We sell science toys and want a snap-together solar kit for children of eight and up, whose parts build six toys in turn. This request covers the car; its drive, solar panel and wheels must also serve a puppy, an airboat, a windmill, a plane and a revolving plane.

1. Volume: 300,000 kits a year.
2. Power: sunlight only, 1.2 V and 0.09 W in full sun. No battery.
3. On a smooth floor the car starts in half of full sun, and climbs 3 degrees in full sun.
4. Over 1 m of smooth floor it strays no more than 250 mm to the side.
5. The panel can face the sun from overhead down to 20 degrees above the horizon, and stays where the child leaves it.
6. Ready to run with the panel lowered, the car fits in 90 x 60 x 55 mm, wires included, and weighs at most 25 g.
7. A child builds it, connects it and takes it apart with bare hands. No push above 45 N, no tools, no liquid glue.
8. It survives a hand that leans on the middle of the car with 15 N.
9. The other toys' own parts are already drawn and need these seats:
   - three windmill blades, turned by the drive, 120 degrees apart: each a seat 72 degrees wide and 2.2 mm deep, with a 1.6 mm pin at 5.6 mm radius;
   - the windmill's mast and the airboat's leg: 2.5 mm holes;
   - the puppy's legs: two 3 mm holes and two pockets of 11 x 6 mm.
10. Factory cost: aim below 2.50 euros a kit.
11. We are a toy factory with a toolroom and plastics presses. Nearby suppliers offer turned, stamped, die-cast, printed, rubber, wire and foam parts, as well as small motors, solar cells and electronics.

# The design

## What 90 milliwatts must push

At the 25 g limit the car weighs 245 mN. A 3 degree slope asks 245 x sin 3° = 13 mN. I estimate rolling and bearing friction at 5 mN for a 19 g car, so about 7 mN at 25 g. The wheels must therefore push with 20 mN in full sun, and 7 mN in half sun.

The cell gives 75 mA at 1.2 V. A bought coreless motor, 6 mm across and 12 long, turns at 12,000 rpm on 1.2 V. I take 0.9 mN m per ampere and 15 mA at idle, so full sun gives 0.9 x 0.060 = 0.054 mN m.

The other load is the child's hand. Its 15 N on the deck splits into 7.3 N on the front axle and 7.7 N on the rear.

## Choices that shape the car

| Question | Taken | Alternative | Why it loses |
|---|---|---|---|
| Reduction | one spur stage, 4:1 | wheel on the motor's shaft | 0.054 / 9.5 mm = 6 mN, less than friction at 25 g |
| | | two stages, 16:1 | another shaft and gear pair, and 750 rpm is slow for an airboat |
| Place of the drive | separate gearbox that plugs into the chassis | motor and gears in the chassis | the other five toys would each need a drive |
| Panel mount | arm with a friction hinge at each end | one hinge on a fixed post | to tilt 70 degrees the panel needs its hinge about 36 mm up; even lowered, its wires then reach the 55 mm limit |
| Connections | bared wire pushed between tight spring turns | screw terminals | need a tool |
| Axle bearings | steel wire in plastic seats | bronze bushes | four more bought parts against the cost aim; the 1.2 mm wire slides at only 0.19 m/s at 3,000 rpm |

## One gear pair, and no thrust on it

With 8 and 32 teeth of module 0.3 the axes lie 6.0 mm apart. An 8-tooth pinion is undercut below a profile shift of about 0.53, so it gets +0.55 and the gear −0.55, which keeps the 6.0 mm. The gear is 9.9 mm across.

With 90 % mesh efficiency, full sun gives 0.054 x 4 x 0.9 = 0.19 mN m, or 20 mN at a 9.5 mm wheel radius. Half sun gives 7.7 mN. Both only just match what a 25 g car needs, too closely to count as met on estimates. With the panel lowered, about 12 g of the finished car should rest on the rear wheels, so they need a friction of only 0.17 to pass 20 mN. With it upright, over the bumper, only about 5 g rests there and they need 0.4. Even the 3 degree climb at 18.8 g asks 10 + 5 = 15 mN, or 0.3, which bare ABS may not give on a smooth floor. The rear wheels need a grippier tread, such as a rubber band, which isn't drawn yet.

The drive shaft carries a headed collar. The collar and the nose adapter stand on either side of the gearbox's nose seat and take all end thrust, so the gear's press fit takes none.

## Keeping a plug-in rear axle square

The gearbox has two wings. The front one, 11 mm wide and 2 thick, slides into the chassis; the other sticks out as a tail. Play in this joint would steer the car. The wing is therefore held tight at two places 5.1 mm apart: ribs at the socket's mouth, and two studs that click into the rails.

The axles keep 0.2 mm of play, over 25 mm in front and 32 mm behind. At worst they stand 0.008 + 0.006 = 0.014 rad out of parallel. On a 38 mm wheelbase that is a curve of 2.7 m radius, or 190 mm of drift in 1 m.

Under the leaning hand the wing carries 7.7 N x 13.3 mm = 102 N mm at the socket's mouth. Counted as 1.65 mm thick because of its recess, it sees about 20 MPa, half of ABS's yield. The front axle sees 3.65 N x 7.9 mm / 0.17 mm³ = 170 MPa and the drive shaft about as much, half the 340 MPa at which normalised C45 yields.

## A panel that stays where it is left

The arm is 33.4 mm from pivot to pivot and bent, so that it passes under the tray's nose. One C-clip grips the bumper's middle, the other a pin under the tray.

The solar module should weigh 7.5 g and asks at most 2.6 mN m of the lower hinge. A 3.0 mm bore on a 3.2 mm pivot presses with an estimated 4 N a jaw: 2 x 4 N x 0.3 x 1.6 mm = 3.8 mN m. A tapering slot behind each bore makes the jaws long springs, with about 1.2 % strain while they snap on.

The panel turns from level to upright. The car itself is turned to follow the sun's bearing.

## Thumb-tight fits from scattered mouldings

A plain peg in a plain hole would be loose in one kit and immovable in the next. Pegs therefore stand 0.1 mm clear in their sockets, and three sharp ribs, 0.1 mm tight, do the gripping. At a friction of 0.3 I estimate 25 N for the gearbox shells, 21 N for the panel frame, 27 N for the wing and 15 N for a rear wheel.

Front wheels and adapters grip thinner axle tips with about 30 N. A rear wheel thus comes off before its adapter does.

## Pieces, materials and processes

At 300,000 kits a year moulds pay for themselves. To serve the cost aim, windows over hooks, rails and bearings let every tool open straight, without slides.

| Pieces | Material | Process | What it asks of the shape |
|---|---|---|---|
| Chassis, two gearbox shells, two adapters, arm, panel frame | white ABS | injection moulding | walls near 1.1 mm, about 1 degree of draft, no gate on a thrust face |
| Panel tray, four wheels | green ABS | injection moulding | wheels gated on the hub, so the treads stay clean |
| Pinion, gear | acetal | injection moulding | gates on end faces, off the teeth |
| Drive shaft, front axle | C45 steel wire, plated | cold heading, then knurling | tips, gear seat and collar formed from 1.2 mm wire |
| Four terminal springs | spring steel, plated | wire forming | wound turn on turn |
| Two pads | foam tape | die cutting | plain outline |
| Motor, solar cell, wires | – | bought | – |

ABS suits the clips and studs. General-purpose polystyrene is cheaper but breaks at little more strain than the clips see.

## One loop of wire

Two springs are soldered to the cell and two to the motor's leads. Each lies in a pocket 1 mm longer than its coil, which leaves room for the 0.5 mm bared wire. Two 90 mm wires close the loop, with slack for the panel's movement. Swapping them reverses the car. Shade is the only switch.

## Building and taking apart

The factory solders the springs and presses on pinion and gear. The child then:

1. clicks the motor into the upper shell, lays in springs and shaft with its adapters, and closes the lower shell;
2. sticks the cell in the tray and presses on the frame;
3. passes the front axle through the chassis and adds its wheels;
4. slides in the gearbox and adds the rear wheels;
5. clips on arm and panel, and pushes in the wires.

For another toy, wheels, gearbox and panel come off by hand. The shells open for a new motor.

## Check against the brief

| Target | Verdict |
|---|---|
| 300,000 a year | met: all made pieces are moulded, headed, wire-formed or die cut |
| 1.2 V, 0.09 W, sun only | met: 1.2 V x 75 mA |
| Start in half sun, climb 3 degrees | to be tested: at 18.8 g the sums give 40 % of full sun and nearly 5 degrees, but friction is an estimate, and an upright panel takes load off the driven wheels, which need more grip |
| 250 mm drift in 1 m | to be tested: 190 mm from axle play alone |
| Panel aim | angles met, level to upright; holding to be tested |
| 90 x 60 x 55 mm | met: about 74 x 54 x 48 with wires |
| 25 g | met: 18.8 g |
| Bare hands, 45 N | to be tested: highest estimate 30 N |
| 15 N hand | to be tested: wing and axles have margin, the click joint is unproven; the lowered panel covers the deck and takes the hand first, so its cell, tray and arm have still to be worked out |
| Seats for the other toys | met: blade seats in the rear wheels, mast and leg holes in the gearbox, puppy seats in the chassis |
| 2.50 euros | not costed, for want of prices for motor, cell and moulds; plastic bearings, one gear stage and slide-free tools serve it |

The car suits smooth, nearly level ground only. Two more weak spots stay open. The arm has no upper stop, and beyond about 120 degrees the panel tips the car forward: a stop must be added that leaves the other toys free. The clips stay strained and may relax in hot sun: with a third of the grip gone, the panel sinks. That loss has to be worked out, and the jaws stiffened or their plastic changed to suit.

design.py (build123d, millimetres) builds the pieces and their assembly, and ends with product, the parts list, where each made piece names the folder of its shop programs. Its other words: bodies: what moves as one, the first standing still; joins: how the copies of a body hold; joints: a tree, each at 0 in the pose drawn; after: joints that move first; holds_by: the pair that keeps a setting, or hand, or load; stops: copies that meet at the end of a range; couples: gears, screws, belts and cables; rolls: how it runs on the floor; cables: drawn only; order: each copy with the way it comes from, and how far; show: about six seconds of the product at work; along: threaded on before the wire is fixed; yearly: how many are made in a year; spec: the ratings, loads, sizes and flows of such a product; drives: what moves each axis. Part 1 of 2:

FILE: design.py
"""Solar car of the 6-in-1 solar kit. x points to the rear, y along the axles, z up; it drives toward -x."""
import math
from functools import cache

from build123d import *


DRAFT = 1
WALL = 1.1
# Every fit that the builder closes takes less than a thumb's 45 N. The forces named are at a friction of 0.3.
# A moulded peg stands clear of its socket and is held by three sharp crush ribs alone, which take up the mouldings' scatter:
# the shells close with about 25 N, the panel's frame with 21, and a rear wheel goes on and off with 15.
PEG_PLAY, CRUSH, CREST = 0.1, 0.1, 0.02  # clearance and the ribs' interference, both on the diameter, and the width of a rib's crest
SOCKET_LEAD, WHEEL_LEAD = 0.3, 1.3  # the ribs begin this far inside a socket, and inside a rear wheel's hub
ROD = 1.2  # both axles
ROD_PLAY, ROD_CHAMFER = 0.2, 0.15
# The axles end in thinner tips with a straight knurl. A hub slides over the wire and grips the tip only, with about 30 N.
TIP_D, TIP_L, TIP_CONE = 1, 2.2, 0.2
GRIP, GRIP_L, PILOT_PLAY = 0.015, 1.6, 0.04  # interference on steel, the length that grips, and clearance on the wire
SIDES = (-1, 1)
BASE = (Align.CENTER, Align.CENTER, Align.MIN)
TOP = (Align.CENTER, Align.CENTER, Align.MAX)

# Wheels and axles
WHEELBASE = 38
FRONT_X = -19.5
REAR_X = FRONT_X + WHEELBASE
FRONT_R, FRONT_W, FRONT_Y = 7.25, 4.4, 17.6  # radius, width, inner face
REAR_R, REAR_W, REAR_Y = 9.5, 6.5, 19.2
FRONT_AXLE_L, DRIVE_SHAFT_L = 42, 44
SPOKES = 3
FRONT_OPENINGS, REAR_OPENINGS = (2.8, 5.5, 2.5), (4.1, 7.6, 3.1)  # from radius, to radius, width
NOTCH_ARC, NOTCH_DEPTH, NOTCH_AT = 72, 2.2, 40  # seats of the windmill's blades in the rear wheel
NICK_W, NICK_DEPTH = 1, 0.8  # in the middle of each seat
CROWN_Z, CROWN = 3.6, 0.12  # the rear wheel rolls on its unbroken band, which stands this much above the notched edge
PEG_D, PEG_L = 3, 4.8  # the adapters' pegs, thick enough to fill round the shaft's bore

# Chassis
BARREL_L, BARREL_Y, BARREL_Z0, BARREL_Z1, BARREL_R = 12.8, 17, 4.8, 12.4, 5.3
SKIRT_Y = 11.8  # outside this the barrels reach down past the axle
BARREL_GAP, SADDLE_Z, BARREL_BLEND = 2.6, 10.1, 0.8  # the dip between the two barrels
SIGHT_X0, SIGHT_X1 = -21.7, -15.8  # window in that dip
LEG_HOLE_Y, LEG_HOLE_D = 14.3, 3
CRADLE_Y, CRADLE_W = 10.2, 2.2  # square windows over the front axle
CRADLE_Z = 5.5  # underside of the bearings below them
DECK_Z, DECK_T, DECK_Y, DECK_HOLE_X = 10.9, 1.2, 4.2, -10.3
BOX_X0, BOX_X1, BOX_Y0, BOX_Y1, BOX_Z0, BOX_Z1 = -8, 5.4, 5.6, 14, 6, 12.2
BRIDGE_X, RAIL_X0 = 3.4, -3
# The wing is held square at two places: by a rib on each edge at the socket's mouth, and by two studs under its tip, which spread
# the rails and click into seats in them. Two crush ribs under the deck press it on the rails. It goes in and out with about 27 N.
WING_RIB_X, WING_RIB_R, DECK_RIB_X, DECK_RIB_Y, DECK_RIB_L = 4.8, 0.5, 1.5, 3, 2
CLICK_X, CLICK_R, CLICK_L, CLICK_DEPTH = -0.3, 0.8, 1.2, 0.2
CLICK_Y = DECK_Y + CLICK_DEPTH - CLICK_R
BAR_X, BAR_Z, BAR_D, BAR_Y = -28.8, 13.9, 2.8, 10  # the bumper, which is the arm's pivot too
BAR_BEND, FOOT_BEND, FOOT_Z = 2.8, 2, 6.4
FIN_Y, FIN_T, FIN_R, FIN_TIP_Z, FIN_HEEL_Z = 3, 1.3, 2.6, 5.7, 8

# Gearbox: its origin lies on the seam, under the middle of the shaft; the nose points to -y
SHAFT_Z = (ROD + ROD_PLAY) / 2
SEAM_Z = REAR_R - SHAFT_Z
EGG_Y = 16
EGG = [  # at even steps from nose to tail: half width, height above the seam, depth below it
    (5.6, 5.9, 5.2), (8.2, 8.6, 6.7), (9.6, 10.4, 7.3), (10.2, 11.3, 7.4), (10.1, 11.6, 7.1),
    (9.4, 11.5, 6.5), (7.9, 10.9, 5.5), (5.8, 8.3, 4.4), (3.7, 4.9, 3.0)]
WING_ROOT, WING_TIP, WING_W, WING_T, WING_BOSS_X = 8.9, 21, 11, 2, 16
WING_RECESS = 0.35  # shallow, as the wing carries the middle of the car
WING_RIBS, WING_MARK_X, WING_MARK_Y, WING_MARK_D = (11.2, 12.6), 12.2, 2.4, 3  # cross ribs below, and an ejector's print above
RAIL_Z = DECK_Z - DECK_T - PEG_PLAY / 2 - WING_T
WING_Z = RAIL_Z + WING_T - SEAM_Z  # its upper face
DOWELS = [(s * x, y) for s in SIDES for x, y in ((7, -8.6), (2.8, 12.6))]  # the pegs that hold the shells together
DOWEL_D, DOWEL_L = 1.5, 1.8
VENT_Y0, VENT_Y1 = -3, 6.2  # the two long slots over the motor
TERMINAL_X, TERMINAL_Y = 5.9, 1.2  # axis and front end of the motor's springs
WIRE_SLOT_X, WIRE_SLOT_Y, WIRE_SLOT_W = 4.6, 7.7, 2
COCKPIT_Y, COCKPIT_R, TAIL_BAR_Y, MAST_Y = -8.7, 2.7, 12.1, 4.6
NOSE_WINDOW_Y, NOSE_WINDOW, NOSE_SEAT_Y = -12.4, 2.8, -9.8
SHELL_GATE_X = 2  # both shells are gated on the tail's end, beside the shaft, as the nose's end is a thrust face

# Drive: a coreless motor and one spur stage, as the same gearbox spins the kit's propeller
MODULE, PINION_TEETH, GEAR_TEETH, SHIFT, TOPPING, BACKLASH = 0.3, 8, 32, 0.55, 0.25, 0.075  # the car's weight keeps the shaft at its centre distance
RATIO = GEAR_TEETH / PINION_TEETH
MOTOR_Z = SHAFT_Z + MODULE * (PINION_TEETH + GEAR_TEETH) / 2
MOTOR_D, MOTOR_L, MOTOR_SHAFT_D, MOTOR_SHAFT_L, MOTOR_Y = 6, 12, 0.8, 4, -4.5
PINION_L, PINION_Y = 3.3, -5.2
GEAR_W, GEAR_HUB_D, GEAR_HUB_L = 1.2, 3, 2.7
# The shaft's own collar and the nose adapter lie on either side of the nose seat and take all end thrust, so none reaches the gear.
# The gear slides freely over tip and wire from the tail, and is pressed on its raised knurl up to that collar.
END_FLOAT, COLLAR_D, COLLAR_L, GEAR_SEAT_D, GEAR_SEAT_L, GEAR_GRIP = 0.3, 2.4, 0.6, 1.3, 2.2, 0.04
COLLAR_Y = NOSE_SEAT_Y + END_FLOAT
GEAR_SEAT_Y = COLLAR_Y + COLLAR_L
GEAR_Y = GEAR_SEAT_Y + GEAR_HUB_L

# Terminal springs, wound tight, turn on turn, with a straight tail to solder to
SPRING_D, SPRING_WIRE, SPRING_TURNS, SPRING_TAIL, SPRING_KNEE = 5, 0.4, 21, 2.4, 0.8
SPRING_ROOM = 1  # a coil grows by the 0.5 of the bared wire between its turns, and coil and pocket scatter by 0.45
SPRING_BED = SPRING_D / 2 + 0.05
SPRING_R = (SPRING_D - SPRING_WIRE) / 2
SPRING_L = (SPRING_TURNS + 1) * SPRING_WIRE

# Arm
ARM_LONG, ARM_SHORT, ARM_BEND, ARM_W, ARM_DEPTH = 26.5, 9, 46, 4.4, 4
PIVOT_D = 3.2  # the bumper's middle and the tray's pin, inside the clips
CLIP_R, CLIP_BLEND, CLIP_GRIP, CLIP_MOUTH = 2.7, 2, 0.2, 2.7
# A tapering slot behind the bore makes each jaw a long, evenly strained spring: it presses with 4 N at 0.7 % of strain,
# and passes the pivot at 1.2 %, from which ABS springs back.
RELIEF_L, RELIEF_ROOT_R, RELIEF_X, RELIEF_R = 5.2, 0.4, 2.4, 0.95
ARM_ANGLE, PANEL_TILT = 3.2, 16.7  # as set
ARM_DOWN, NOSE_DOWN = -5.5, 2.5  # from there until the tray rests on the gearbox, and until its nose meets the arm

# Solar module: its origin lies on the seam, under the middle of the window
PANEL_NOSE, PANEL_TAIL, PANEL_W = -25.6, 29.3, 35.6
NOSE_R, NOSE_CORNER, TAIL_R, TAIL_CORNER = 20, 12.5, 28, 9.5
FRAME_T, FRAME_EDGE = 2.3, 1.8
WINDOW_L, WINDOW_W, WINDOW_SLOPE = 32.6, 27.2, 14
SLOT_X, SLOT_W, SLOT_Y, TRAY_SLOT_Y = 20.8, 1.9, 3.6, 5.2
TRAY_NOSE, TRAY_DEEP, TRAY_EDGE, TRAY_DRAFT, RAMP_X0, RAMP_X1 = 3.4, 5.1, 2.4, 5, -12, -2
CELL_L, CELL_W, CELL_T, CELL_Z, FINGERS = 31.4, 26, 1.7, -1.8, 17
PAD_L, PAD_W, PAD_T, PAD_R, PAD_X, PAD_Y = 20, 5, 0.5, 0.5, -1, 6.5  # foam tape under the cell
FLOOR_Z, PLATFORM_X = CELL_Z - PAD_T, 11  # the floor under the cell, and its rear end
CHANNEL_Y, PIN_Z, PIN_WINDOW = 3.7, -5, 7.2
GROOVE_X, GROOVE_Y, GROOVE_Z = -17, 2.8, -2.6  # the arm's channel runs out through the nose
CELL_SPRING_X, CELL_SPRING_Y, CELL_SPRING_Z = 16.4, 7.6, -1.4
SIDE_TAB_X, SIDE_TAB_L, END_TAB_W, TAB_H, TAB_PLAY = 2, 13.4, 6.6, 0.5, 0.15
STUDS = [(x, s * y) for s in SIDES for x, y in ((-13, 15), (17.4, 15.1))]  # the frame's pegs
STUD_L = 1.6


def polar(r, angle):
    return r * math.cos(math.radians(angle)), r * math.sin(math.radians(angle))


def outline(plane, *corners):
    """A polygon on a plane; a corner with a third number is rounded to that radius."""
    with BuildSketch() as sketch:
        points = [c[:2] for c in corners]
        left_turning = sum(a[0] * b[1] - a[1] * b[0] for a, b in zip(points, points[1:] + points[:1])) > 0
        Polygon(*(points if left_turning else points[::-1]), align=None)
        for corner in corners:
            if len(corner) == 3:
                fillet(sketch.vertices().sort_by_distance((*corner[:2], 0))[0], corner[2])
    return plane * sketch.sketch


def plan(x0, x1, y0, y1, z, r=0):
    """A level rectangle at the height z, with corners of radius r."""
    return outline(Plane.XY.offset(z), *[(x, y, r) if r else (x, y) for x, y in ((x0, y0), (x1, y0), (x1, y1), (x0, y1))])


def crush_rib(height=0.3):
    """The section of a crush rib with flanks of 30 degrees; its crest lies on the origin, and its foot toward +x."""
    foot = CREST / 2 + height * math.tan(math.radians(30))
    return outline(Plane.XY, (0, -CREST / 2), (height, -foot), (height, foot), (0, CREST / 2))


def peg_socket(d, depth, lead=SOCKET_LEAD, play=PEG_PLAY):
    """The room of a socket for a round peg of diameter d, from its mouth on z = 0 upward, with three crush ribs that rise behind a lead-in."""
    bore, crest = (d + play) / 2, (d - CRUSH) / 2
    with BuildPart() as room:
        Cylinder(bore, depth, align=BASE)
        with BuildSketch():
            with PolarLocations(crest - CREST / 4, 3):
                add(crush_rib())
        extrude(amount=depth, mode=Mode.SUBTRACT)
        revolve(outline(Plane.XZ, (0, 0), (bore + 0.15, 0), (bore, 0.15), (bore, lead - 0.1), (crest, lead), (crest, depth), (0, depth)), Axis.Z)  # lead-in and crests
    return room.part


def axle_bore(mouth, floor):
    """A hub's bore as points (r, z) from its mouth to the floor that the axle stops on: lead-in, pilot and grip."""
    pilot, bore = (ROD + PILOT_PLAY) / 2, (TIP_D - GRIP) / 2
    return [(pilot + 0.3, mouth), (pilot, mouth + 0.3), (pilot, floor - GRIP_L - 0.3), (bore, floor - GRIP_L), (bore, floor), (0, floor)]


def side_plane(y):
    """Sketched in x and z; an extrusion runs from y toward -y."""
    return Plane.XZ.offset(-y)


# ---------------------------------------------------------------- chassis

@cache
def barrel(inset):
    """Both axle housings as one arch, or the room in them."""
    half, top, lean = BARREL_L / 2 - inset, BARREL_Z1 - inset, 0.3
    arch = outline(Plane.XZ, (FRONT_X - half, BARREL_Z0), (FRONT_X + half, BARREL_Z0),
                   (FRONT_X + half - lean, top, BARREL_R - inset), (FRONT_X - half + lean, top, BARREL_R - inset))
    with BuildPart() as body:
        extrude(arch, BARREL_Y + 1, both=True)
        extrude(plan(FRONT_X - 10, FRONT_X + 10, inset - BARREL_Y, BARREL_Y - inset, BARREL_Z0), 10, taper=2, mode=Mode.INTERSECT)
        if not inset:
            fillet([e for e in body.edges() if abs(e.center().Y) > BARREL_Y - 1 and e.center().Z > BARREL_Z0 + 0.1], 1.2)
        extrude(plan(FRONT_X - 10, FRONT_X + 10, -BARREL_GAP - inset, BARREL_GAP + inset, SADDLE_Z - inset), 5, mode=Mode.SUBTRACT)
        if not inset:
            fillet([e for e in body.edges() if abs(abs(e.center().Y) - BARREL_GAP) < 0.01 and e.center().Z > SADDLE_Z + 0.1], BARREL_BLEND)
            extrude(plan(FRONT_X - 10, FRONT_X + 10, -SKIRT_Y, SKIRT_Y, FOOT_Z), -3, mode=Mode.SUBTRACT)
    return body.part


def bumper():
    """The bar with its bent legs and two fins."""
    leg_y, barrel_x = BAR_Y - BAR_D / 2, FRONT_X - BARREL_L / 2
    with BuildPart() as body:
        with BuildLine() as run:
            FilletPolyline((BAR_X, 0, BAR_Z), (BAR_X, BAR_Y, BAR_Z), (BAR_X, BAR_Y, FOOT_Z + FOOT_BEND), radius=BAR_BEND)
            TangentArc((BAR_X, BAR_Y, FOOT_Z + FOOT_BEND), (BAR_X + FOOT_BEND, BAR_Y, FOOT_Z), tangent=(0, 0, -1))
            Line((BAR_X + FOOT_BEND, BAR_Y, FOOT_Z), (barrel_x + 0.9, BAR_Y, FOOT_Z))
        with BuildSketch(Plane.XZ):
            with Locations((BAR_X, BAR_Z)):
                Circle(BAR_D / 2)
        sweep(path=run.wire())
        with BuildSketch(side_plane(FIN_Y)):  # the arm's pivot
            with Locations((BAR_X, BAR_Z)):
                Circle(PIVOT_D / 2)
        extrude(amount=FIN_Y)
        # a flat on the leg's inner side keeps the elbow from hanging over the foot in the mould
        extrude(outline(Plane.YZ.offset(BAR_X + 0.3), (leg_y + 0.1, FOOT_Z + 0.2), (BAR_Y, FOOT_Z + 0.2), (BAR_Y, BAR_Z - 2.4), (leg_y, BAR_Z - 0.5)), 1.05)
        with BuildPart():  # fin
            with BuildSketch(side_plane(FIN_Y)):
                with BuildLine():
                    ring = CenterArc((BAR_X, BAR_Z), FIN_R, 0, 190)
                    Polyline(ring @ 1, (BAR_X - 1.2, FIN_TIP_Z), (BAR_X - 0.3, FIN_TIP_Z), (BAR_X + FIN_R, FIN_HEEL_Z), ring @ 0)
                make_face()
            extrude(amount=1, both=True)
            extrude(plan(BAR_X - 4, BAR_X + 4, FIN_Y - FIN_T / 2, FIN_Y + FIN_T / 2, BAR_Z), 9, both=True, taper=0.7, mode=Mode.INTERSECT)
        with BuildPart():  # the web that ties the fin to the barrel
            extrude(plan(BAR_X + FIN_R - 0.2, barrel_x + 3, FIN_Y - 0.55, FIN_Y + 0.55, FIN_HEEL_Z), 6, taper=0.6)
            extrude(outline(Plane.XZ, (BAR_X + 2, 7), (barrel_x + 3, 7), (barrel_x + 3, SADDLE_Z - 0.6), (BAR_X + 2, BAR_Z)), 5, both=True, mode=Mode.INTERSECT)
        mirror(about=Plane.XZ)
    return body.part


def box_room(inset):
    with BuildPart() as room:
        extrude(plan(BOX_X0 + inset, BOX_X1 - inset, BOX_Y0 + inset + 0.2, BOX_Y1 - inset, BOX_Z1 - inset, 1.8 - inset), BOX_Z0 - BOX_Z1 + inset, taper=-DRAFT)
        fillet(room.edges().group_by(Axis.Z)[-1], 1.5 - inset)
    return room.part


def box_notch():
    # the short leg of the L-shaped slit beside the deck; below it the box's inner wall runs on to the neck
    with BuildPart() as notch:
        extrude(plan(BOX_X0 + 1.3, BOX_X0 + 3.6, DECK_Y + 0.4, 8.4, BOX_Z1), DECK_Z - DECK_T - 0.2 - BOX_Z1, taper=DRAFT)
    return notch.part


def socket_box():
    """One of the two boxes that take the puppy's legs; its inner wall and rail guide the gearbox's wing."""
    with BuildPart() as body:
        extrude(plan(BOX_X0, BOX_X1, 0, BOX_Y1, BOX_Z1, 1.7), BOX_Z0 - BOX_Z1, taper=-DRAFT)
        fillet(body.edges().group_by(Axis.Z)[-1], 1.3)
        split(bisect_by=Plane((0, BOX_Y0, BOX_Z0), z_dir=(0, *polar(1, -DRAFT))))
        add([box_room(WALL), box_notch()], mode=Mode.SUBTRACT)
        extrude(plan(-3.4, 1, 8.8, 11.7, BOX_Z1), -2, mode=Mode.SUBTRACT)
        # the rail, with a lead-in for the wing, and a lead-in and a seat for its stud
        extrude(outline(side_plane(BOX_Y0 + 0.5), (RAIL_X0, BOX_Z0), (BRIDGE_X, BOX_Z0), (BRIDGE_X, RAIL_Z - 0.4), (BRIDGE_X - 0.8, RAIL_Z), (RAIL_X0, RAIL_Z)), BOX_Y0 + 0.5 - DECK_Y)
        extrude(outline(Plane.XY.offset(BOX_Z0), (CLICK_X + 1, DECK_Y), (BRIDGE_X, DECK_Y), (BRIDGE_X, DECK_Y + 0.4)), RAIL_Z - BOX_Z0, mode=Mode.SUBTRACT)
        with Locations((CLICK_X, CLICK_Y, BOX_Z0)):
            Cylinder(CLICK_R - CRUSH / 2, RAIL_Z - BOX_Z0, align=BASE, mode=Mode.SUBTRACT)
    return body.part


def wing_guides():
    # the stop that cups the wing's tip, and the ribs on its edges and its back
    under_deck, tip = DECK_Z - DECK_T, REAR_X - WING_TIP
    with BuildPart() as guides:
        with BuildSketch(Plane.XY.offset(under_deck)):
            add(plan(tip - 1, tip + 0.8, -DECK_Y + 0.6, DECK_Y - 0.6, 0))
            add(wing_outline(0).mirror(Plane.YZ).moved(Pos(REAR_X, 0)), mode=Mode.SUBTRACT)
        extrude(amount=RAIL_Z - under_deck)
        with Locations(*[(WING_RIB_X, s * ((WING_W - CRUSH) / 2 + WING_RIB_R), under_deck) for s in SIDES]):
            Cylinder(WING_RIB_R, under_deck - RAIL_Z + 0.5, align=TOP)
        with BuildSketch(Plane.YZ.offset(DECK_RIB_X)):
            with Locations(*[(s * DECK_RIB_Y, RAIL_Z + WING_T - CRUSH / 2) for s in SIDES]):
                add(crush_rib(), rotation=90)
        extrude(amount=DECK_RIB_L / 2, both=True)
    return guides.part


def axle_bearing():
    """Two ribs bear on the axle from above, and a floor between them, under the square window, keeps it in."""
    half = CRADLE_W / 2
    with BuildPart() as body:
        extrude(plan(FRONT_X - half - WALL, FRONT_X + half + WALL, CRADLE_Y - half - WALL, CRADLE_Y + half + WALL, BARREL_Z1 - 0.8), CRADLE_Z - BARREL_Z1 + 0.8, taper=0.6)
        with Locations((FRONT_X, LEG_HOLE_Y, BARREL_Z1 - 0.8)):
            Cylinder(LEG_HOLE_D / 2 + 1, 2.4, align=TOP)
        add(barrel(WALL / 2), mode=Mode.INTERSECT)
    return body.part


def axle_window():
    half = CRADLE_W / 2
    with BuildPart() as window:
        extrude(plan(FRONT_X - half, FRONT_X + half, CRADLE_Y - half, CRADLE_Y + half, BARREL_Z1), FRONT_R - ROD / 2 - ROD_PLAY - BARREL_Z1, taper=0.6)
    return window.part


def axle_mouth():
    """The notch in a barrel's end wall."""
    top = FRONT_R + 1.3
    with BuildPart() as mouth:
        extrude(outline(side_plane(BARREL_Y), (FRONT_X - 1.2, top, 0.8), (FRONT_X - 1.4, BARREL_Z0), (FRONT_X + 1.4, BARREL_Z0), (FRONT_X + 1.2, top, 0.8)), 1.6, both=True)
    return mouth.part


@cache
def make_chassis():
    under_deck, half = DECK_Z - DECK_T, CRADLE_W / 2
    crown, jaw = FRONT_R + ROD / 2 + 0.02, (ROD + ROD_PLAY) / 2
    with BuildPart() as chassis:
        add([barrel(0), bumper()])
        # neck and deck
        extrude(plan(SIGHT_X1, BOX_X0 + 1, -BOX_Y0 - 0.3, BOX_Y0 + 0.3, FOOT_Z), DECK_Z - FOOT_Z, taper=DRAFT)
        extrude(plan(BOX_X0, BOX_X1 - 0.2, -DECK_Y, DECK_Y, under_deck), DECK_T)
        extrude(plan(FRONT_X + BARREL_L / 2, BOX_X0 + 2, -DECK_Y - 0.3, DECK_Y + 0.3, FOOT_Z), under_deck - FOOT_Z, taper=DRAFT, mode=Mode.SUBTRACT)
        add(barrel(WALL), mode=Mode.SUBTRACT)
        extrude(plan(SIGHT_X0, SIGHT_X1, 0.4 - BARREL_GAP, BARREL_GAP - 0.4, DECK_Z), -4, mode=Mode.SUBTRACT)
        with Locations((DECK_HOLE_X, 0, DECK_Z)):
            Hole(0.9, 2)
        # socket for the wing: boxes and bridge
        for part in (socket_box(), axle_bearing()):
            add([part, part.mirror(Plane.XZ)])
        extrude(plan(BRIDGE_X, BOX_X1 - 0.2, -BOX_Y0 - 0.5, BOX_Y0 + 0.5, under_deck), DECK_T)
        extrude(outline(Plane.YZ.offset(BRIDGE_X), (-BOX_Y0 - 0.2, BOX_Z0), (BOX_Y0 + 0.2, BOX_Z0), (BOX_Y0 + 0.14, under_deck), (-BOX_Y0 - 0.14, under_deck)), 3, mode=Mode.SUBTRACT)
        add(wing_guides())
        # way of the front axle
        add([axle_window(), axle_window().mirror(Plane.XZ)], mode=Mode.SUBTRACT)
        with Locations(*[(FRONT_X, s * LEG_HOLE_Y, BARREL_Z1) for s in SIDES]):
            Hole(LEG_HOLE_D / 2, 4)
        slot = [(FRONT_X - jaw, crown, 0.5), (FRONT_X - jaw - 0.05, BARREL_Z0), (FRONT_X + jaw + 0.05, BARREL_Z0), (FRONT_X + jaw, crown, 0.5)]
        for s in SIDES:
            for t in SIDES:
                extrude(outline(side_plane(s * CRADLE_Y + t * (half + 0.6)), *slot), 0.7, both=True, mode=Mode.SUBTRACT)
        add([axle_mouth(), axle_mouth().mirror(Plane.XZ)], mode=Mode.SUBTRACT)
    return chassis.part


# ---------------------------------------------------------------- gearbox

@cache
def egg(side, inset=0):
    """The gearbox's body above (1) or below (-1) the seam, or the room inside it."""
    sections, last, fullness = [], len(EGG) - 1, 2 / 2.25
    for k, row in enumerate(EGG):
        along = 2 * k / last - 1
        wall = inset * (1 + 0.2 * along**2)
        if k in (0, last):
            wall *= 0.6  # the room ends a wall's thickness further in, where the body is wider
        half, high = row[0] - wall, row[1 if side > 0 else 2] - wall
        up = Vector(0, -0.05 * along, side)  # the end faces lean in
        foot = Vector(0, along * (EGG_Y - inset), 0)
        turns = [polar(1, a) for a in range(0, 181, 18)]
        points = [foot + Vector(math.copysign(abs(c) ** fullness, c) * half, 0, 0) + up * high * round(abs(s) ** fullness, 9) for c, s in turns]
        arch = Edge.make_spline(points, [Vector(-0.04, 0, 0) + up, Vector(-0.04, 0, 0) - up], parameters=[i * (half + high) * math.pi / 20 for i in range(11)], scale=False)
        sections.append(Wire([arch, Edge.make_line(points[-1], points[0])]))
    body = Solid.make_loft(sections)
    return body if inset else body.fillet(1.2, [e for e in body.edges() if abs(e.center().Y) > EGG_Y - 1 and abs(e.center().Z) > 1])


def blisters(side, inset=0):
    """The two pods over the terminal springs, on one side of the seam, or the room inside them."""
    y0, y1 = TERMINAL_Y - SPRING_ROOM, TERMINAL_Y + SPRING_L + 0.1 + WALL - inset
    with BuildPart() as pods:
        with BuildSketch(side_plane(y1)):
            with Locations(*[(s * TERMINAL_X, 0) for s in SIDES]):
                Circle(SPRING_BED + WALL - inset)
        extrude(amount=y1 - y0)
        if not inset:
            fillet(pods.edges().filter_by(GeomType.CIRCLE), 1.3)
        split(bisect_by=Plane.XY, keep=Keep.TOP if side > 0 else Keep.BOTTOM)
    return pods.part


def spring_ribs(side):
    # on each side one cross rib stops the spring in front, and one carries it
    with BuildPart() as ribs:
        for x, y in ((TERMINAL_X - 0.5, TERMINAL_Y - SPRING_ROOM - 0.5), (TERMINAL_X - 0.5 if side > 0 else 1.6, MAST_Y)):
            extrude(plan(x, 11, y - 0.5, y + 0.5, 0), side * 10, taper=-0.6)
        mirror(about=Plane.YZ)
        add(egg(side, WALL / 2), mode=Mode.INTERSECT)
    return ribs.part


def shell_reliefs():
    """The shaft's groove through both ends of the motor shell, and the room for the wings in its rim."""
    crown = SHAFT_Z + ROD / 2 + 0.02
    with BuildPart() as reliefs:
        extrude(plan(7.6, 12, -WING_W / 2 - 0.2, WING_W / 2 + 0.2, 0), WING_Z + 0.2)
        mirror(about=Plane.YZ)
        extrude(outline(Plane.XZ, (-SHAFT_Z, 0), (SHAFT_Z, 0), (SHAFT_Z, crown, 0.55), (-SHAFT_Z, crown, 0.55)), EGG_Y + 1, both=True)
    return reliefs.part


def wire_slots(side):
    with BuildPart() as slots:
        extrude(plan(WIRE_SLOT_X, 12, WIRE_SLOT_Y - WIRE_SLOT_W / 2, WIRE_SLOT_Y + WIRE_SLOT_W / 2, 0), side * 10, taper=-DRAFT)
        mirror(about=Plane.YZ)
    return slots.part


def motor_vents():
    """The long slots; the steel that forms them also forms the barbs of the motor's cradle."""
    r = MOTOR_D / 2
    barb_z = MOTOR_Z - 1.2  # the barbs press the can up against the roof
    with BuildPart() as vents:
        extrude(outline(side_plane(VENT_Y1), (0.85, 13), (r + 0.12, 13), (r + 0.02, barb_z + 0.7), (r - 0.35, barb_z), (r - 0.35, barb_z - 0.3), (1, barb_z - 0.3)), VENT_Y1 - VENT_Y0)
        mirror(about=Plane.YZ)
    return vents.part


def shell_windows():
    """From nose to tail: the square window over the shaft's seat, the half-round cockpit, and one on each side of the tail's cross bar."""
    half = NOSE_WINDOW / 2 - 0.1
    with BuildPart() as windows:
        extrude(plan(-half, half, NOSE_WINDOW_Y - half, NOSE_WINDOW_Y + half, 0), 11, taper=-DRAFT)
        with BuildSketch(Plane.XY.offset(8)):
            with Locations((0, COCKPIT_Y)):
                Circle(COCKPIT_R)
                Rectangle(3 * COCKPIT_R, 2 * COCKPIT_R, align=(Align.CENTER, Align.MIN), mode=Mode.INTERSECT)
        extrude(amount=5)
        extrude(plan(-2, 2, TAIL_BAR_Y - 2.9, TAIL_BAR_Y - 1.1, 6.8), 6, taper=-DRAFT)
        extrude(plan(-1.5, 1.5, TAIL_BAR_Y + 1.1, TAIL_BAR_Y + 2.7, 3.4), 6, taper=-DRAFT)
    return windows.part


@cache
def make_motor_shell():
    r, roof = MOTOR_D / 2, MOTOR_Z + MOTOR_D / 2
    with BuildPart() as inside:
        # cradle: two jaws, a pad between the slots, and a stop at each end of the can
        extrude(outline(side_plane(4), (r - 0.35, 12), (r + 1.15, 12), (r + 1, MOTOR_Z - 2.5), (r + 0.1, MOTOR_Z - 2.5), (r - 0.35, MOTOR_Z - 1.7)), 6)
        extrude(plan(2.15, r + 1, MOTOR_Y - 1.1, MOTOR_Y - 0.1, MOTOR_Z - 1.5), 7, taper=-0.6)
        mirror(about=Plane.YZ)
        extrude(plan(-1.2, 1.2, VENT_Y0, VENT_Y1, roof), 3)
        extrude(plan(-2.4, 2.4, MOTOR_Y + MOTOR_L + 0.1, MOTOR_Y + MOTOR_L + 1.1, roof - 1.4), 3)
        # seat of the shaft at the nose, and the dowels' sockets
        extrude(plan(-2.4, 2.4, -EGG_Y, NOSE_SEAT_Y, 0), 10, taper=-DRAFT)
        with BuildSketch():
            with Locations(*DOWELS):
                Circle(DOWEL_D / 2 + 0.9)
        extrude(amount=9, taper=-DRAFT)
        add(egg(1, WALL / 2), mode=Mode.INTERSECT)
    with BuildPart() as shell:
        add([egg(1), blisters(1)])
        with Locations((0, NOSE_WINDOW_Y + 0.8, 5.4)):  # canopy
            Sphere(4)
        with BuildSketch(Plane.YZ):  # cross bar of the tail
            with Locations((TAIL_BAR_Y, 7.6)):
                Circle(0.95)
        bar = extrude(amount=3.2, both=True, mode=Mode.PRIVATE)
        add(bar.fillet(0.8, bar.edges().filter_by(GeomType.CIRCLE)))
        add([egg(1, WALL), blisters(1, WALL)], mode=Mode.SUBTRACT)
        add([inside.part, spring_ribs(1)])
        add([blisters(1, WALL), wire_slots(1), motor_vents(), shell_windows(), shell_reliefs()], mode=Mode.SUBTRACT)
        with Locations(*DOWELS):
            add(peg_socket(DOWEL_D, DOWEL_L + 1.2), mode=Mode.SUBTRACT)
    return shell.part


def wing_outline(z):
    half = WING_W / 2
    return outline(Plane.XY.offset(z), (WING_ROOT, -half), (WING_TIP, -half, 4.4), (WING_TIP, half, 4.4), (WING_ROOT, half))


def wing():
    half, under = WING_W / 2, WING_Z - WING_T
    with BuildPart() as body:
        extrude(wing_outline(WING_Z), -WING_T)
        fillet(body.edges().group_by(Axis.Z)[-1].sort_by(Axis.X)[1:], 0.5)
        extrude(outline(Plane.XY.offset(under), (WING_ROOT + 1.6, 1.2 - half), (WING_TIP - 1.2, 1.2 - half, 3.2), (WING_TIP - 1.2, half - 1.2, 3.2), (WING_ROOT + 1.6, half - 1.2)), WING_RECESS, mode=Mode.SUBTRACT)
        for x in WING_RIBS:
            extrude(plan(x, x + 0.7, 1 - half, half - 1, under), 1)
        with Locations((WING_MARK_X, WING_MARK_Y, WING_Z)):
            Cylinder(WING_MARK_D / 2, 0.1, align=TOP, mode=Mode.SUBTRACT)
        with Locations((WING_BOSS_X, 0, under + 1)):  # socket for the airboat's leg
            Cylinder(2.2, 2.9, align=TOP)
        with Locations((WING_BOSS_X, 0, under + 0.9)):
            Cylinder(1.25, 3, align=TOP, mode=Mode.SUBTRACT)
    return body.part


@cache
def make_wing_shell():
    with BuildPart() as inside:
        extrude(plan(-1.6, 1.6, -EGG_Y, NOSE_WINDOW_Y - 1.4, 0), -7, taper=-DRAFT)  # closes the shaft's seat
        with BuildSketch():
            with Locations(*DOWELS):
                Circle(DOWEL_D / 2 + 0.5)
        extrude(amount=-7, taper=-DRAFT)
        add(egg(-1, WALL / 2), mode=Mode.INTERSECT)
    with BuildPart() as shell:
        add([egg(-1), blisters(-1)])
        add([egg(-1, WALL), blisters(-1, WALL)], mode=Mode.SUBTRACT)
        add([inside.part, spring_ribs(-1), wing(), wing().mirror(Plane.YZ)])
        add([blisters(-1, WALL), wire_slots(-1)], mode=Mode.SUBTRACT)
        with Locations(*[(CLICK_X - REAR_X, s * CLICK_Y, WING_Z - WING_T + WING_RECESS) for s in SIDES]):  # studs of the front wing
            Cylinder(CLICK_R, CLICK_L + WING_RECESS, align=TOP)
        with BuildSketch(Plane.XY.offset(-5.9)):  # socket for the windmill's mast
            with Locations((0, MAST_Y)):
                Circle(2.25)
        socket = extrude(amount=4, taper=DRAFT)
        extrude(socket.faces().sort_by(Axis.Z)[0], 1.3, taper=DRAFT)
        with Locations((0, MAST_Y)):
            Hole(1.25, 8)
        extrude(plan(-1.9, 1.9, GEAR_Y - 2.4, GEAR_Y + 1.2, -3), -5, mode=Mode.SUBTRACT)
        with Locations(*DOWELS):
            Cylinder(DOWEL_D / 2, DOWEL_L, align=BASE)
        chamfer(shell.edges().group_by(Axis.Z)[-1], 0.3)
    return shell.part


def teeth(count, shift):
    """Involute teeth of 20 degrees, one of them on +x."""
    pressure, pitch = math.radians(20), MODULE * count / 2
    base, root, tip = pitch * math.cos(pressure), pitch - MODULE * (1.25 - shift), pitch + MODULE * (1 + shift - TOPPING * (shift > 0))
    involute = lambda a: math.tan(a) - a
    half = (MODULE * (math.pi / 2 + 2 * shift * math.tan(pressure)) - BACKLASH / 2) / (2 * pitch) + involute(pressure)
    start = max(base, root)
    flank = [(r, math.degrees(half - involute(math.acos(base / r)))) for r in (start, (2 * start + tip) / 3, tip)]
    with BuildSketch(mode=Mode.PRIVATE) as tooth:
        with BuildLine():
            for s in SIDES:
                ThreePointArc(*[polar(r, s * a) for r, a in flank])
            Line(*[polar(tip, s * flank[-1][1]) for s in SIDES])
            Polyline(polar(start, flank[0][1]), polar(root - 0.1, flank[0][1]), polar(root - 0.1, -flank[0][1]), polar(start, -flank[0][1]))
        make_face()
    with BuildSketch() as sketch:
        Circle(root)
        with PolarLocations(0, count):
            add(tooth.sketch)
    return sketch.sketch


def make_pinion():
    with BuildPart() as pinion:
        extrude(teeth(PINION_TEETH, SHIFT), PINION_L)
        add(peg_socket(MOTOR_SHAFT_D, PINION_L, play=-GRIP), mode=Mode.SUBTRACT)  # tight all round, as the factory presses it on
    return pinion.part


def make_gear():
    with BuildPart() as gear:
        extrude(teeth(GEAR_TEETH, -SHIFT), GEAR_W)
        Cylinder(GEAR_HUB_D / 2, GEAR_HUB_L, align=BASE)
        Hole((GEAR_SEAT_D - GEAR_GRIP) / 2)
        chamfer(gear.edges().filter_by(GeomType.CIRCLE).group_by(Axis.Z)[-1], 0.15)
    return gear.part


def axle_profile(length, *middle):
    """Points (r, z) of an axle from end to end: a tip on each, and these points between."""
    end, tip = length / 2, TIP_D / 2
    upper = [(ROD / 2, end - TIP_L - TIP_CONE), (tip, end - TIP_L), (tip, end - ROD_CHAMFER), (tip - ROD_CHAMFER, end), (0, end)]
    return [*[(r, -z) for r, z in reversed(upper)], *middle, *upper]


def drive_shaft_profile():
    collar, seat, seat_end = COLLAR_D / 2, GEAR_SEAT_D / 2, GEAR_SEAT_Y + GEAR_SEAT_L
    return axle_profile(DRIVE_SHAFT_L, (ROD / 2, COLLAR_Y), (collar, COLLAR_Y), (collar, GEAR_SEAT_Y), (seat, GEAR_SEAT_Y), (seat, seat_end), (ROD / 2, seat_end + TIP_CONE))


def make_drive_shaft():
    with BuildPart() as shaft:
        revolve(outline(Plane.XZ, *drive_shaft_profile()), Axis.Z)
    return shaft.part


def make_front_axle():
    with BuildPart() as axle:
        revolve(outline(Plane.XZ, *axle_profile(FRONT_AXLE_L)), Axis.Z)
    return axle.part


def adapter(*steps):
    """A peg for the wheel on z = 0, on flanges (radius, depth below z = 0) that are bored for the shaft."""
    peg, floor, back = PEG_D / 2, DRIVE_SHAFT_L / 2 - REAR_Y, -steps[-1][1]
    stairs = [p for (r, depth), (_, before) in zip(steps, ((0, 0), *steps)) for p in ((r, -before, 0.25), (r, -depth))]
    with BuildPart() as body:
        revolve(outline(Plane.XZ, (0, PEG_L), (peg, PEG_L, 0.7), (peg, 0), *stairs, *axle_bore(back, floor)), Axis.Z)
    return body.part


def make_nose_adapter():
    return adapter((1.9, 0.9), (2.8, 1.8), (4.3, REAR_Y - EGG_Y - END_FLOAT))


def make_tail_adapter():
    return adapter((2.1, 1.2))


def make_motor_can():
    with BuildPart() as can:
        Cylinder(MOTOR_D / 2, MOTOR_L, align=TOP)
        fillet(can.edges().group_by(Axis.Z)[-1], 0.4)
        Cylinder(1.1, 0.5, align=BASE)  # front bearing
        with Locations((0, 0, -MOTOR_L)):
            Cylinder(MOTOR_D / 2 - 0.5, 0.8, mode=Mode.SUBTRACT)  # the brush cap lies inside the rim
        with Locations((0, 0, 0.5)):
            Hole(MOTOR_SHAFT_D / 2 + 0.03, MOTOR_L - 1.5)
    return can.part


def make_motor_shaft():
    with BuildPart() as shaft:
        with Locations((0, 0, MOTOR_SHAFT_L)):
            Cylinder(MOTOR_SHAFT_D / 2, MOTOR_SHAFT_L + MOTOR_L - 3, align=TOP)
        chamfer(shaft.edges().group_by(Axis.Z)[-1], 0.1)
    return shaft.part


@cache
def make_terminal_spring():
    """The coil stands on z = 0; its tail hangs down from the +x side."""
    outer, inner, crease = SPRING_D / 2, SPRING_D / 2 - SPRING_WIRE, 0.1
    step = SPRING_L / (SPRING_TURNS + 1)
    turns = [p for k in range(SPRING_TURNS + 1) for p in ((outer - crease, k * step), (outer, (k + 0.5) * step))]
    with BuildPart() as spring:
        with BuildLine() as tail:
            FilletPolyline((SPRING_R, 0, SPRING_WIRE / 2), (SPRING_R, -SPRING_KNEE - 0.01, SPRING_WIRE / 2), (SPRING_R, -SPRING_KNEE - 0.01, SPRING_WIRE / 2 - SPRING_KNEE - SPRING_TAIL), radius=SPRING_KNEE)
        with BuildSketch(Plane(tail.wire() @ 0, z_dir=tail.wire() % 0)):
            Circle(SPRING_WIRE / 2 - 0.01)
        sweep(path=tail.wire())
        revolve(outline(Plane.XZ, (inner, 0), *turns, (outer - crease, SPRING_L), (inner, SPRING_L)), Axis.Z)
    return spring.part


# ---------------------------------------------------------------- wheels

def wheel_openings(r0, r1, width, top):
    """Three openings, round at their outer ends, through the groove."""
    with BuildPart() as openings:
        with BuildSketch(Plane.XY.offset(top + 0.4)):
            with PolarLocations(0, SPOKES):
                add(outline(Plane.XY, (r0, -width / 2, 0.4), (r1, -width / 2, width / 2 - 0.1), (r1, width / 2, width / 2 - 0.1), (r0, width / 2, 0.4)))
        extrude(amount=-3.2, taper=DRAFT)
    return openings.part


def blade_notches():
    a, b = NOTCH_AT - NOTCH_ARC / 2, NOTCH_AT + NOTCH_ARC / 2
    with BuildPart() as notches:
        with BuildSketch():
            with PolarLocations(0, SPOKES):
                add(outline(Plane.XY, polar(REAR_R - 2, a), polar(REAR_R + 3, a), polar(REAR_R + 3, b), polar(REAR_R - 2, b), polar(REAR_R - 2, NOTCH_AT)))
        extrude(amount=NOTCH_DEPTH)
        with PolarLocations(REAR_R, SPOKES, NOTCH_AT):
            Box(4, NICK_W, NOTCH_DEPTH + NICK_DEPTH, align=BASE)
    return notches.part


def make_front_wheel():
    r, w, floor = FRONT_R, FRONT_W, FRONT_AXLE_L / 2 - FRONT_Y
    with BuildPart() as wheel:
        with BuildSketch(Plane.XZ):
            with BuildLine():
                Polyline((0, w + 0.1), *reversed(axle_bore(-0.3, floor)), (1.5, -0.3), (1.55, w - 1.3), (3.3, w - 2.3), (4.9, w - 2.3), (5.6, w - 1.15), (r - 1.2, w - 1.25), (r - 1.1, 0), (r - 0.5, 0))
                ThreePointArc((r - 0.5, 0), (r - 0.2, 0.15), (r - 0.05, 0.5))
                Polyline((r - 0.05, 0.5), (r, w / 2), (r - 0.03, w - 1.3))
                ThreePointArc((r - 0.03, w - 1.3), (r - 0.4, w - 0.4), (r - 1.3, w))
                Line((r - 1.3, w), (5.6, w))
                ThreePointArc((5.6, w), (4.9, w - 0.3), (4.4, w - 1.2))
                Line((4.4, w - 1.2), (3.6, w - 1.2))
                TangentArc((0, w + 0.1), (3.6, w - 1.2), tangent=(1, 0))
            make_face()
        revolve(axis=Axis.Z)
        add(wheel_openings(*FRONT_OPENINGS, w), mode=Mode.SUBTRACT)
    return wheel.part


def make_rear_wheel():
    r, w, hub = REAR_R, REAR_W, PEG_D / 2 + 1
    with BuildPart() as wheel:
        with BuildSketch(Plane.XZ):
            with BuildLine():
                Polyline((0, w + 0.7), (0, hub - 0.7), (hub - 0.7, 0), (hub, 0), (hub + 0.1, w - 0.9), (4.9, w - 2.5), (6.4, w - 2.5), (7.2, w - 1.1), (r - 1.3, w - 1.3), (r - 1.15, 0), (r - CROWN, 0), (r, CROWN_Z), (r - 0.04, w - 1.6))
                ThreePointArc((r - 0.04, w - 1.6), (r - 0.55, w - 0.47), (r - 1.7, w))
                Line((r - 1.7, w), (7.1, w))
                ThreePointArc((7.1, w), (6.4, w - 0.3), (5.9, w - 1.4))
                Line((5.9, w - 1.4), (5.3, w - 1.4))
                TangentArc((0, w + 0.7), (5.3, w - 1.4), tangent=(1, 0))
            make_face()
        revolve(axis=Axis.Z)
        # ribs, and the pins and notches that take the windmill's blades
        with BuildPart():
            with BuildSketch(Plane.XY.offset(NOTCH_DEPTH)):
                with PolarLocations((r + hub - 1) / 2, SPOKES, NOTCH_AT + 42):
                    Rectangle(r - hub - 0.6, 0.9)
            extrude(amount=w - NOTCH_DEPTH - 0.5)
            revolve(outline(Plane.XZ, (0, 0), (r - 0.5, 0), (r - 0.5, w - 2), (r - 1.6, w - 0.6), (7, w - 0.6), (6.1, w - 2), (5, w - 2), (2.4, w - 0.4), (0, w - 0.4)), Axis.Z, mode=Mode.INTERSECT)
        with Locations((0, 0, 1.2)):
            with PolarLocations(5.6, SPOKES, NOTCH_AT):
                Cylinder(0.8, w - 3.4, align=BASE)
        add([blade_notches(), wheel_openings(*REAR_OPENINGS, w)], mode=Mode.SUBTRACT)
        add(peg_socket(PEG_D, w - 0.8, WHEEL_LEAD), mode=Mode.SUBTRACT)
    return wheel.part


# ---------------------------------------------------------------- arm

ARM_TIP = Vector(ARM_LONG, 0) + Vector(*polar(ARM_SHORT, ARM_BEND))


def arm_band(half, inset):
    """A band along the arm's two straights, ending short of the clips' centres."""
    knee, along, across = Vector(ARM_LONG, 0), Vector(*polar(1, ARM_BEND)), Vector(*polar(half, ARM_BEND + 90))
    mitre, end = Vector(-half * math.tan(math.radians(ARM_BEND / 2)), half), ARM_TIP - along * inset
    xy = lambda v: (v.X, v.Y)
    return outline(Plane.XY, (inset, -half), (*xy(knee - mitre), 3 + half), xy(end - across), xy(end + across), (*xy(knee + mitre), 3 - half), (inset, half))


def clip_opening():
    """The bore of a C-clip, a little smaller than its pivot, with the flared mouth toward +x and the relief behind."""
    mouth, root_x = CLIP_MOUTH / 2, RELIEF_ROOT_R - RELIEF_L
    lean = math.degrees(math.asin((RELIEF_R - RELIEF_ROOT_R) / (-RELIEF_X - root_x)))
    with BuildSketch() as opening:
        Circle((PIVOT_D - CLIP_GRIP) / 2)
        add(outline(Plane.XY, (0, -mouth), (1.3, -mouth), (3, -mouth - 0.7), (3, mouth + 0.7), (1.3, mouth), (0, mouth)))
        with BuildLine():
            wide = CenterArc((-RELIEF_X, 0), RELIEF_R, -90 - lean, 180 + 2 * lean)
            root = CenterArc((root_x, 0), RELIEF_ROOT_R, 90 + lean, 180 - 2 * lean)
            Line(wide @ 1, root @ 0)
            Line(root @ 1, wide @ 0)
        make_face()
    return opening.sketch


def make_arm():
    ends = [Location((0, 0), 180), Location(ARM_TIP, ARM_BEND)]
    with BuildPart() as arm:
        extrude(arm_band(ARM_DEPTH / 2, 0), ARM_W / 2, taper=DRAFT)
        with BuildSketch():
            with Locations(*ends):
                Circle(CLIP_R)
        extrude(amount=ARM_W / 2, taper=DRAFT)
        necks = [(end * Pos(-math.sqrt(CLIP_R**2 - ARM_DEPTH**2 / 4), s * ARM_DEPTH / 2, ARM_W / 4)).position for end in ends for s in SIDES]
        fillet([arm.edges().sort_by_distance(neck)[0] for neck in necks], CLIP_BLEND)
        extrude(arm_band(ARM_DEPTH / 2 - WALL, RELIEF_L + WALL).moved(Pos(0, 0, ARM_W / 2)), -1.5, mode=Mode.SUBTRACT)
        with BuildSketch():
            with Locations(*ends):
                add(clip_opening())
        extrude(amount=ARM_W, mode=Mode.SUBTRACT)
        mirror(about=Plane.XY)
    return arm.part


# ---------------------------------------------------------------- solar module

def panel_outline(inset=0, z=0):
    with BuildSketch() as sketch:
        Rectangle(2 * PANEL_TAIL, PANEL_W - 2 * inset)
        for x, r, way in ((PANEL_NOSE + NOSE_R, NOSE_R, Align.MIN), (PANEL_TAIL - TAIL_R, TAIL_R, Align.MAX)):
            with BuildSketch(mode=Mode.INTERSECT):
                with Locations((x, 0)):
                    Circle(r - inset)
                    Rectangle(60, 60, align=(way, Align.CENTER))
        corners = [v for v in sketch.vertices() if abs(v.Y) > PANEL_W / 2 - inset - 0.01]
        fillet([v for v in corners if v.X < 0], NOSE_CORNER - inset)
        fillet([v for v in sketch.vertices() if v.X > 0 and abs(v.Y) > PANEL_W / 2 - inset - 0.01], TAIL_CORNER - inset)
    return sketch.sketch.moved(Pos(0, 0, z))


def panel_slots(inner, z0, z1):
    """The two side slots through which the wires reach the springs, widening from z0 to z1."""
    with BuildPart() as slots:
        x0, x1, y = SLOT_X - SLOT_W / 2, SLOT_X + SLOT_W / 2, PANEL_W / 2
        extrude(outline(Plane.XY.offset(z0), (x0, inner, 0.5), (x1, inner, 0.5), (x1, y - 1.6, 1.2), (x1 + 1.4, y - 0.4), (x1 + 1.4, y + 2), (x0 - 1.4, y + 2), (x0 - 1.4, y + 0.6), (x0, y - 0.6, 1.2)), z1 - z0, taper=-DRAFT)
        mirror(about=Plane.XZ)
    return slots.part


def spring_beds(rise=0):
    """Round beds for the cell's springs; with a rise they are open upward."""
    with BuildPart() as beds:
        with BuildSketch(Plane.YZ.offset(CELL_SPRING_X - 1.2)):
            with Locations(*[(s * CELL_SPRING_Y, CELL_SPRING_Z) for s in SIDES]):
                Circle(SPRING_BED)
                if rise:
                    Rectangle(2 * SPRING_BED, rise, align=(Align.CENTER, Align.MIN))
        extrude(amount=1.2 + SPRING_L + SPRING_ROOM)
    return beds.part


def frame_coring():
    # the frame's nose and tail are cored from below
    with BuildPart() as coring:
        extrude(panel_outline(2), FRAME_T - WALL)
        extrude(plan(-WINDOW_L / 2 - WALL, SLOT_X + SLOT_W / 2 + WALL, -PANEL_W, PANEL_W, 0), FRAME_T, mode=Mode.SUBTRACT)
        for s in SIDES:
            extrude(plan(0, PANEL_TAIL, s * (CELL_SPRING_Y - 3.4), s * PANEL_W, 0), FRAME_T, mode=Mode.SUBTRACT)
    return coring.part

def cell_tabs(play, z0, z1):
    """Three tabs of the tray stand round the cell, in notches of the frame."""
    x, y = CELL_L / 2 + 0.2, CELL_W / 2 + 0.2
    with BuildPart() as tabs:
        for s in SIDES:
            extrude(plan(SIDE_TAB_X - SIDE_TAB_L / 2 - play, SIDE_TAB_X + SIDE_TAB_L / 2 + play, s * (y - 5 * play), s * (y + 1 + play), z1), z0 - z1, taper=-0.6)
        extrude(plan(x - 5 * play, x + 1 + play, -END_TAB_W / 2 - play, END_TAB_W / 2 + play, z1), z0 - z1, taper=-0.6)
    return tabs.part


@cache
def make_panel_frame():
    with BuildPart() as frame:
        extrude(panel_outline(), FRAME_T, taper=3)
        fillet(frame.edges().group_by(Axis.Z)[-1], FRAME_EDGE)
        extrude(plan(-WINDOW_L / 2, WINDOW_L / 2, -WINDOW_W / 2, WINDOW_W / 2, FRAME_T, 1.4), -FRAME_T, taper=WINDOW_SLOPE, mode=Mode.SUBTRACT)
        add(panel_slots(SLOT_Y, 0, FRAME_T), mode=Mode.SUBTRACT)
        walls = [f for f in frame.faces() if abs(f.center().X - SLOT_X) < SLOT_W and abs(f.normal_at().Z) < 0.1 and f.bounding_box().size.X < SLOT_W]
        fillet([e for f in walls for e in f.edges() if e.center().Z > 0.01 and sum(e in g.edges() for g in walls) == 1], 0.6)
        top = frame.faces().filter_by(Plane.XY).sort_by(Axis.Z)[-1]
        fillet(top.inner_wires()[0].edges(), 0.6)
        add([frame_coring(), spring_beds(), cell_tabs(TAB_PLAY, 0, TAB_H + TAB_PLAY)], mode=Mode.SUBTRACT)
        with BuildSketch(Plane.XY.offset(FRAME_T)):  # polarity of the two springs
            with Locations(*[(SLOT_X + 3.6, s * 9) for s in SIDES]):
                Rectangle(0.7, 2.8)
            with Locations((SLOT_X + 3.6, -9)):
                Rectangle(2.8, 0.7)
        extrude(amount=0.15)
        with Locations(*STUDS):
            Cylinder(DOWEL_D / 2, STUD_L, align=TOP)
        chamfer(frame.edges().group_by(Axis.Z)[0], 0.3)
    return frame.part


@cache
def hull(inset=0):
    """The tray's body, shallow at the nose and deep behind, or the room inside it."""
    keel = outline(Plane.XZ, (-40, 1), (-40, inset - TRAY_NOSE), (RAMP_X0, inset - TRAY_NOSE, 20), (RAMP_X1, inset - TRAY_DEEP, 20), (40, inset - TRAY_DEEP), (40, 1))
    with BuildPart() as body:
        extrude(panel_outline(inset), -TRAY_DEEP - 1, taper=TRAY_DRAFT)
        extrude(keel, PANEL_W, both=True, mode=Mode.INTERSECT)
        under = [f for f in body.faces() if f.normal_at().Z < -0.9]
        fillet([e for f in under for e in f.edges() if abs(e.center().Y) > 1 or not RAMP_X0 - 5 < e.center().X < RAMP_X1 + 5], TRAY_EDGE - inset)
    return body.part


def tray_coring():
    """The channel for the arm, and the slots that core the cell's platform from below."""
    roof = FLOOR_Z - WALL
    with BuildPart() as coring:
        for x0, x1, y0, y1 in ((-14, 5.5, 5.9, 7.9), (-14, 5.5, 9, 12.4), (6.6, 9.8, CHANNEL_Y + 1.1, 12.4)):
            extrude(plan(x0, x1, y0, y1, roof), -3)
        mirror(about=Plane.XZ)
        extrude(plan(-14, 9.8, -CHANNEL_Y, CHANNEL_Y, roof), -3)
    return coring.part


def nose_groove(wall=0):
    """The groove for the arm under the tray's nose, or the hump over it."""
    with BuildPart() as groove:
        extrude(plan(PANEL_NOSE - 1, GROOVE_X + wall, -GROOVE_Y - wall, GROOVE_Y + wall, GROOVE_Z + wall), -3, taper=-DRAFT)
    return groove.part


def pin_window():
    """The opening over the tray's pin, in which the arm's clip turns."""
    with BuildPart() as window:
        extrude(plan(-PIN_WINDOW / 2, PIN_WINDOW / 2, -CHANNEL_Y - 0.03, CHANNEL_Y + 0.03, PIN_Z), -PIN_Z, taper=-DRAFT)
    return window.part


@cache
def make_panel_tray():
    with BuildPart() as inside:
        extrude(plan(-CELL_L / 2, PLATFORM_X, -CELL_W / 2 - 1, CELL_W / 2 + 1, FLOOR_Z), -3)
        add([cell_tabs(0, -TRAY_DEEP, TAB_H), nose_groove(WALL)])
        for x in (SLOT_X - SLOT_W / 2 - 0.55, SLOT_X + SLOT_W / 2 + 0.55):  # walls of the slots, which carry the springs
            extrude(plan(x - 0.55, x + 0.55, -PANEL_W / 2, PANEL_W / 2, 0), -TRAY_DEEP, taper=-0.6)
        for s in SIDES:  # walls at the inner ends of the slots, and end stops of the springs
            extrude(plan(SLOT_X - 2, SLOT_X + 2, s * (TRAY_SLOT_Y - 1.4), s * (TRAY_SLOT_Y + 0.5), 0), -TRAY_DEEP, taper=-0.6)
            extrude(plan(CELL_SPRING_X + SPRING_L + SPRING_ROOM, PANEL_TAIL, s * (CELL_SPRING_Y - 3), s * (CELL_SPRING_Y + 0.4), 0), -TRAY_DEEP, taper=-0.6)
        with BuildSketch():
            with Locations(*STUDS):
                Circle(DOWEL_D / 2 + 0.9)
        extrude(amount=-TRAY_DEEP, taper=-DRAFT)
        room = hull(WALL / 2).fuse(cell_tabs(0, -1, TAB_H))
        add(room, mode=Mode.INTERSECT)
    with BuildPart() as tray:
        add(hull())
        add(hull(WALL), mode=Mode.SUBTRACT)
        add(inside.part)
        add([tray_coring(), nose_groove()], mode=Mode.SUBTRACT)
        # channel ribs, and the pin that the arm clips on
        rib = [(-20, -TRAY_NOSE + 0.4), (-20, -TRAY_NOSE - 0.1), (-4, PIN_Z - 2.2, 10), (4, PIN_Z - 2.2, 10), (14, -TRAY_DEEP - 1), (26.5, -TRAY_DEEP - 0.5), (26.5, -TRAY_DEEP + 0.6), (PLATFORM_X, -TRAY_DEEP + 0.6), (PLATFORM_X - 0.5, -TRAY_NOSE + 0.4)]
        with BuildPart():
            extrude(outline(Plane.XZ, *rib), CHANNEL_Y + 2, both=True)
            extrude(outline(Plane.YZ, (CHANNEL_Y - 0.1, 0), (CHANNEL_Y + 1.25, 0), (CHANNEL_Y + 1.1, -8), (CHANNEL_Y + 0.05, -8)), 30, both=True, mode=Mode.INTERSECT)
            mirror(about=Plane.XZ)
        add(pin_window(), mode=Mode.SUBTRACT)
        shoulder = ARM_W / 2 + 0.12
        pin = outline(Plane.YZ, *[(y, PIN_Z + r) for y, r in ((-CHANNEL_Y - 0.5, 0), (CHANNEL_Y + 0.5, 0), (CHANNEL_Y + 0.5, 1.9), (shoulder, 1.9), (shoulder, PIVOT_D / 2), (-shoulder, PIVOT_D / 2), (-shoulder, 1.9), (-CHANNEL_Y - 0.5, 1.9))])
        revolve(pin, Axis((0, 0, PIN_Z), (0, 1, 0)))
        # openings
        add([spring_beds(2), panel_slots(TRAY_SLOT_Y, -TRAY_DEEP - 1, 0)], mode=Mode.SUBTRACT)
        with BuildSketch():
            with Locations((-11, 0)):
                SlotOverall(10, 4.4)
            with Locations((25.4, 0)):
                Circle(1.6)
            with Locations(*[(-9.5, s * 10.7) for s in SIDES]):
                Rectangle(8, 2.4)
            with Locations((7, 0)):
                Circle(1.8)
        extrude(amount=-TRAY_DEEP - 0.2, mode=Mode.SUBTRACT)
        with Locations(*STUDS):
            add(peg_socket(DOWEL_D, STUD_L + 0.3), rotation=(180, 0, 0), mode=Mode.SUBTRACT)
    return tray.part


def cell_conductors():
    bus_x = CELL_L / 2 - 1.6
    with BuildPart() as metal:
        with BuildSketch(Plane.XY.offset(CELL_T)):
            with Locations((bus_x, 0)):
                Rectangle(0.9, CELL_W - 2.4)
                Rectangle(0.9, 0.8, mode=Mode.SUBTRACT)  # the bar parts between the cell's two strips
            with Locations((bus_x, 0)):
                with GridLocations(0, (CELL_W - 4) / (FINGERS - 1), 1, FINGERS):
                    Rectangle(CELL_L - 5, 0.1, align=(Align.MAX, Align.CENTER))
        extrude(amount=-0.1)
    return metal.part


def cell_pads():
    with BuildPart() as pads:
        with Locations(*[(CELL_L / 2 - 1.8, s * (CELL_SPRING_Y - SPRING_R)) for s in SIDES]):
            Box(3.2, 3, 0.1, align=BASE)
    return pads.part


def make_solar_cell():
    with BuildPart() as cell:
        extrude(plan(-CELL_L / 2, CELL_L / 2, -CELL_W / 2, CELL_W / 2, 0, 1), CELL_T)
        fillet(cell.edges().group_by(Axis.Z)[-1], 0.8)  # the epoxy's edge
        add([cell_conductors(), cell_pads()], mode=Mode.SUBTRACT)
    return cell.part


def make_cell_conductors():
    with BuildPart() as metal:
        add([cell_conductors(), cell_pads()])
    return metal.part


def make_foam_pad():
    with BuildPart() as pad:
        extrude(plan(-PAD_L / 2, PAD_L / 2, -PAD_W / 2, PAD_W / 2, 0, PAD_R), PAD_T)
    return pad.part


# ---------------------------------------------------------------- places

GEARBOX = Pos(REAR_X, 0, SEAM_Z)
ARM = Pos(BAR_X, 0, BAR_Z) * Rot(0, -ARM_ANGLE, 0) * Rot(90, 0, 0)
PIN = (ARM * Pos(ARM_TIP)).position
PANEL = Pos(PIN) * Rot(0, -PANEL_TILT, 0) * Pos(0, 0, -PIN_Z)
TAIL_DROP = math.degrees(math.asin((CELL_SPRING_Z - CELL_Z + SPRING_WIRE / 2) / math.hypot(SPRING_R, SPRING_KNEE)))
TAIL_LAG = math.degrees(math.atan(SPRING_KNEE / SPRING_R))


def across(x, y, z, side, turn=0):
    """A place whose z axis points along y, to that side; turn is the angle of its x axis above +x."""
    return Pos(x, y, z) * Rot(0, -turn, 0) * Rot(-90 * side, 0, 0)
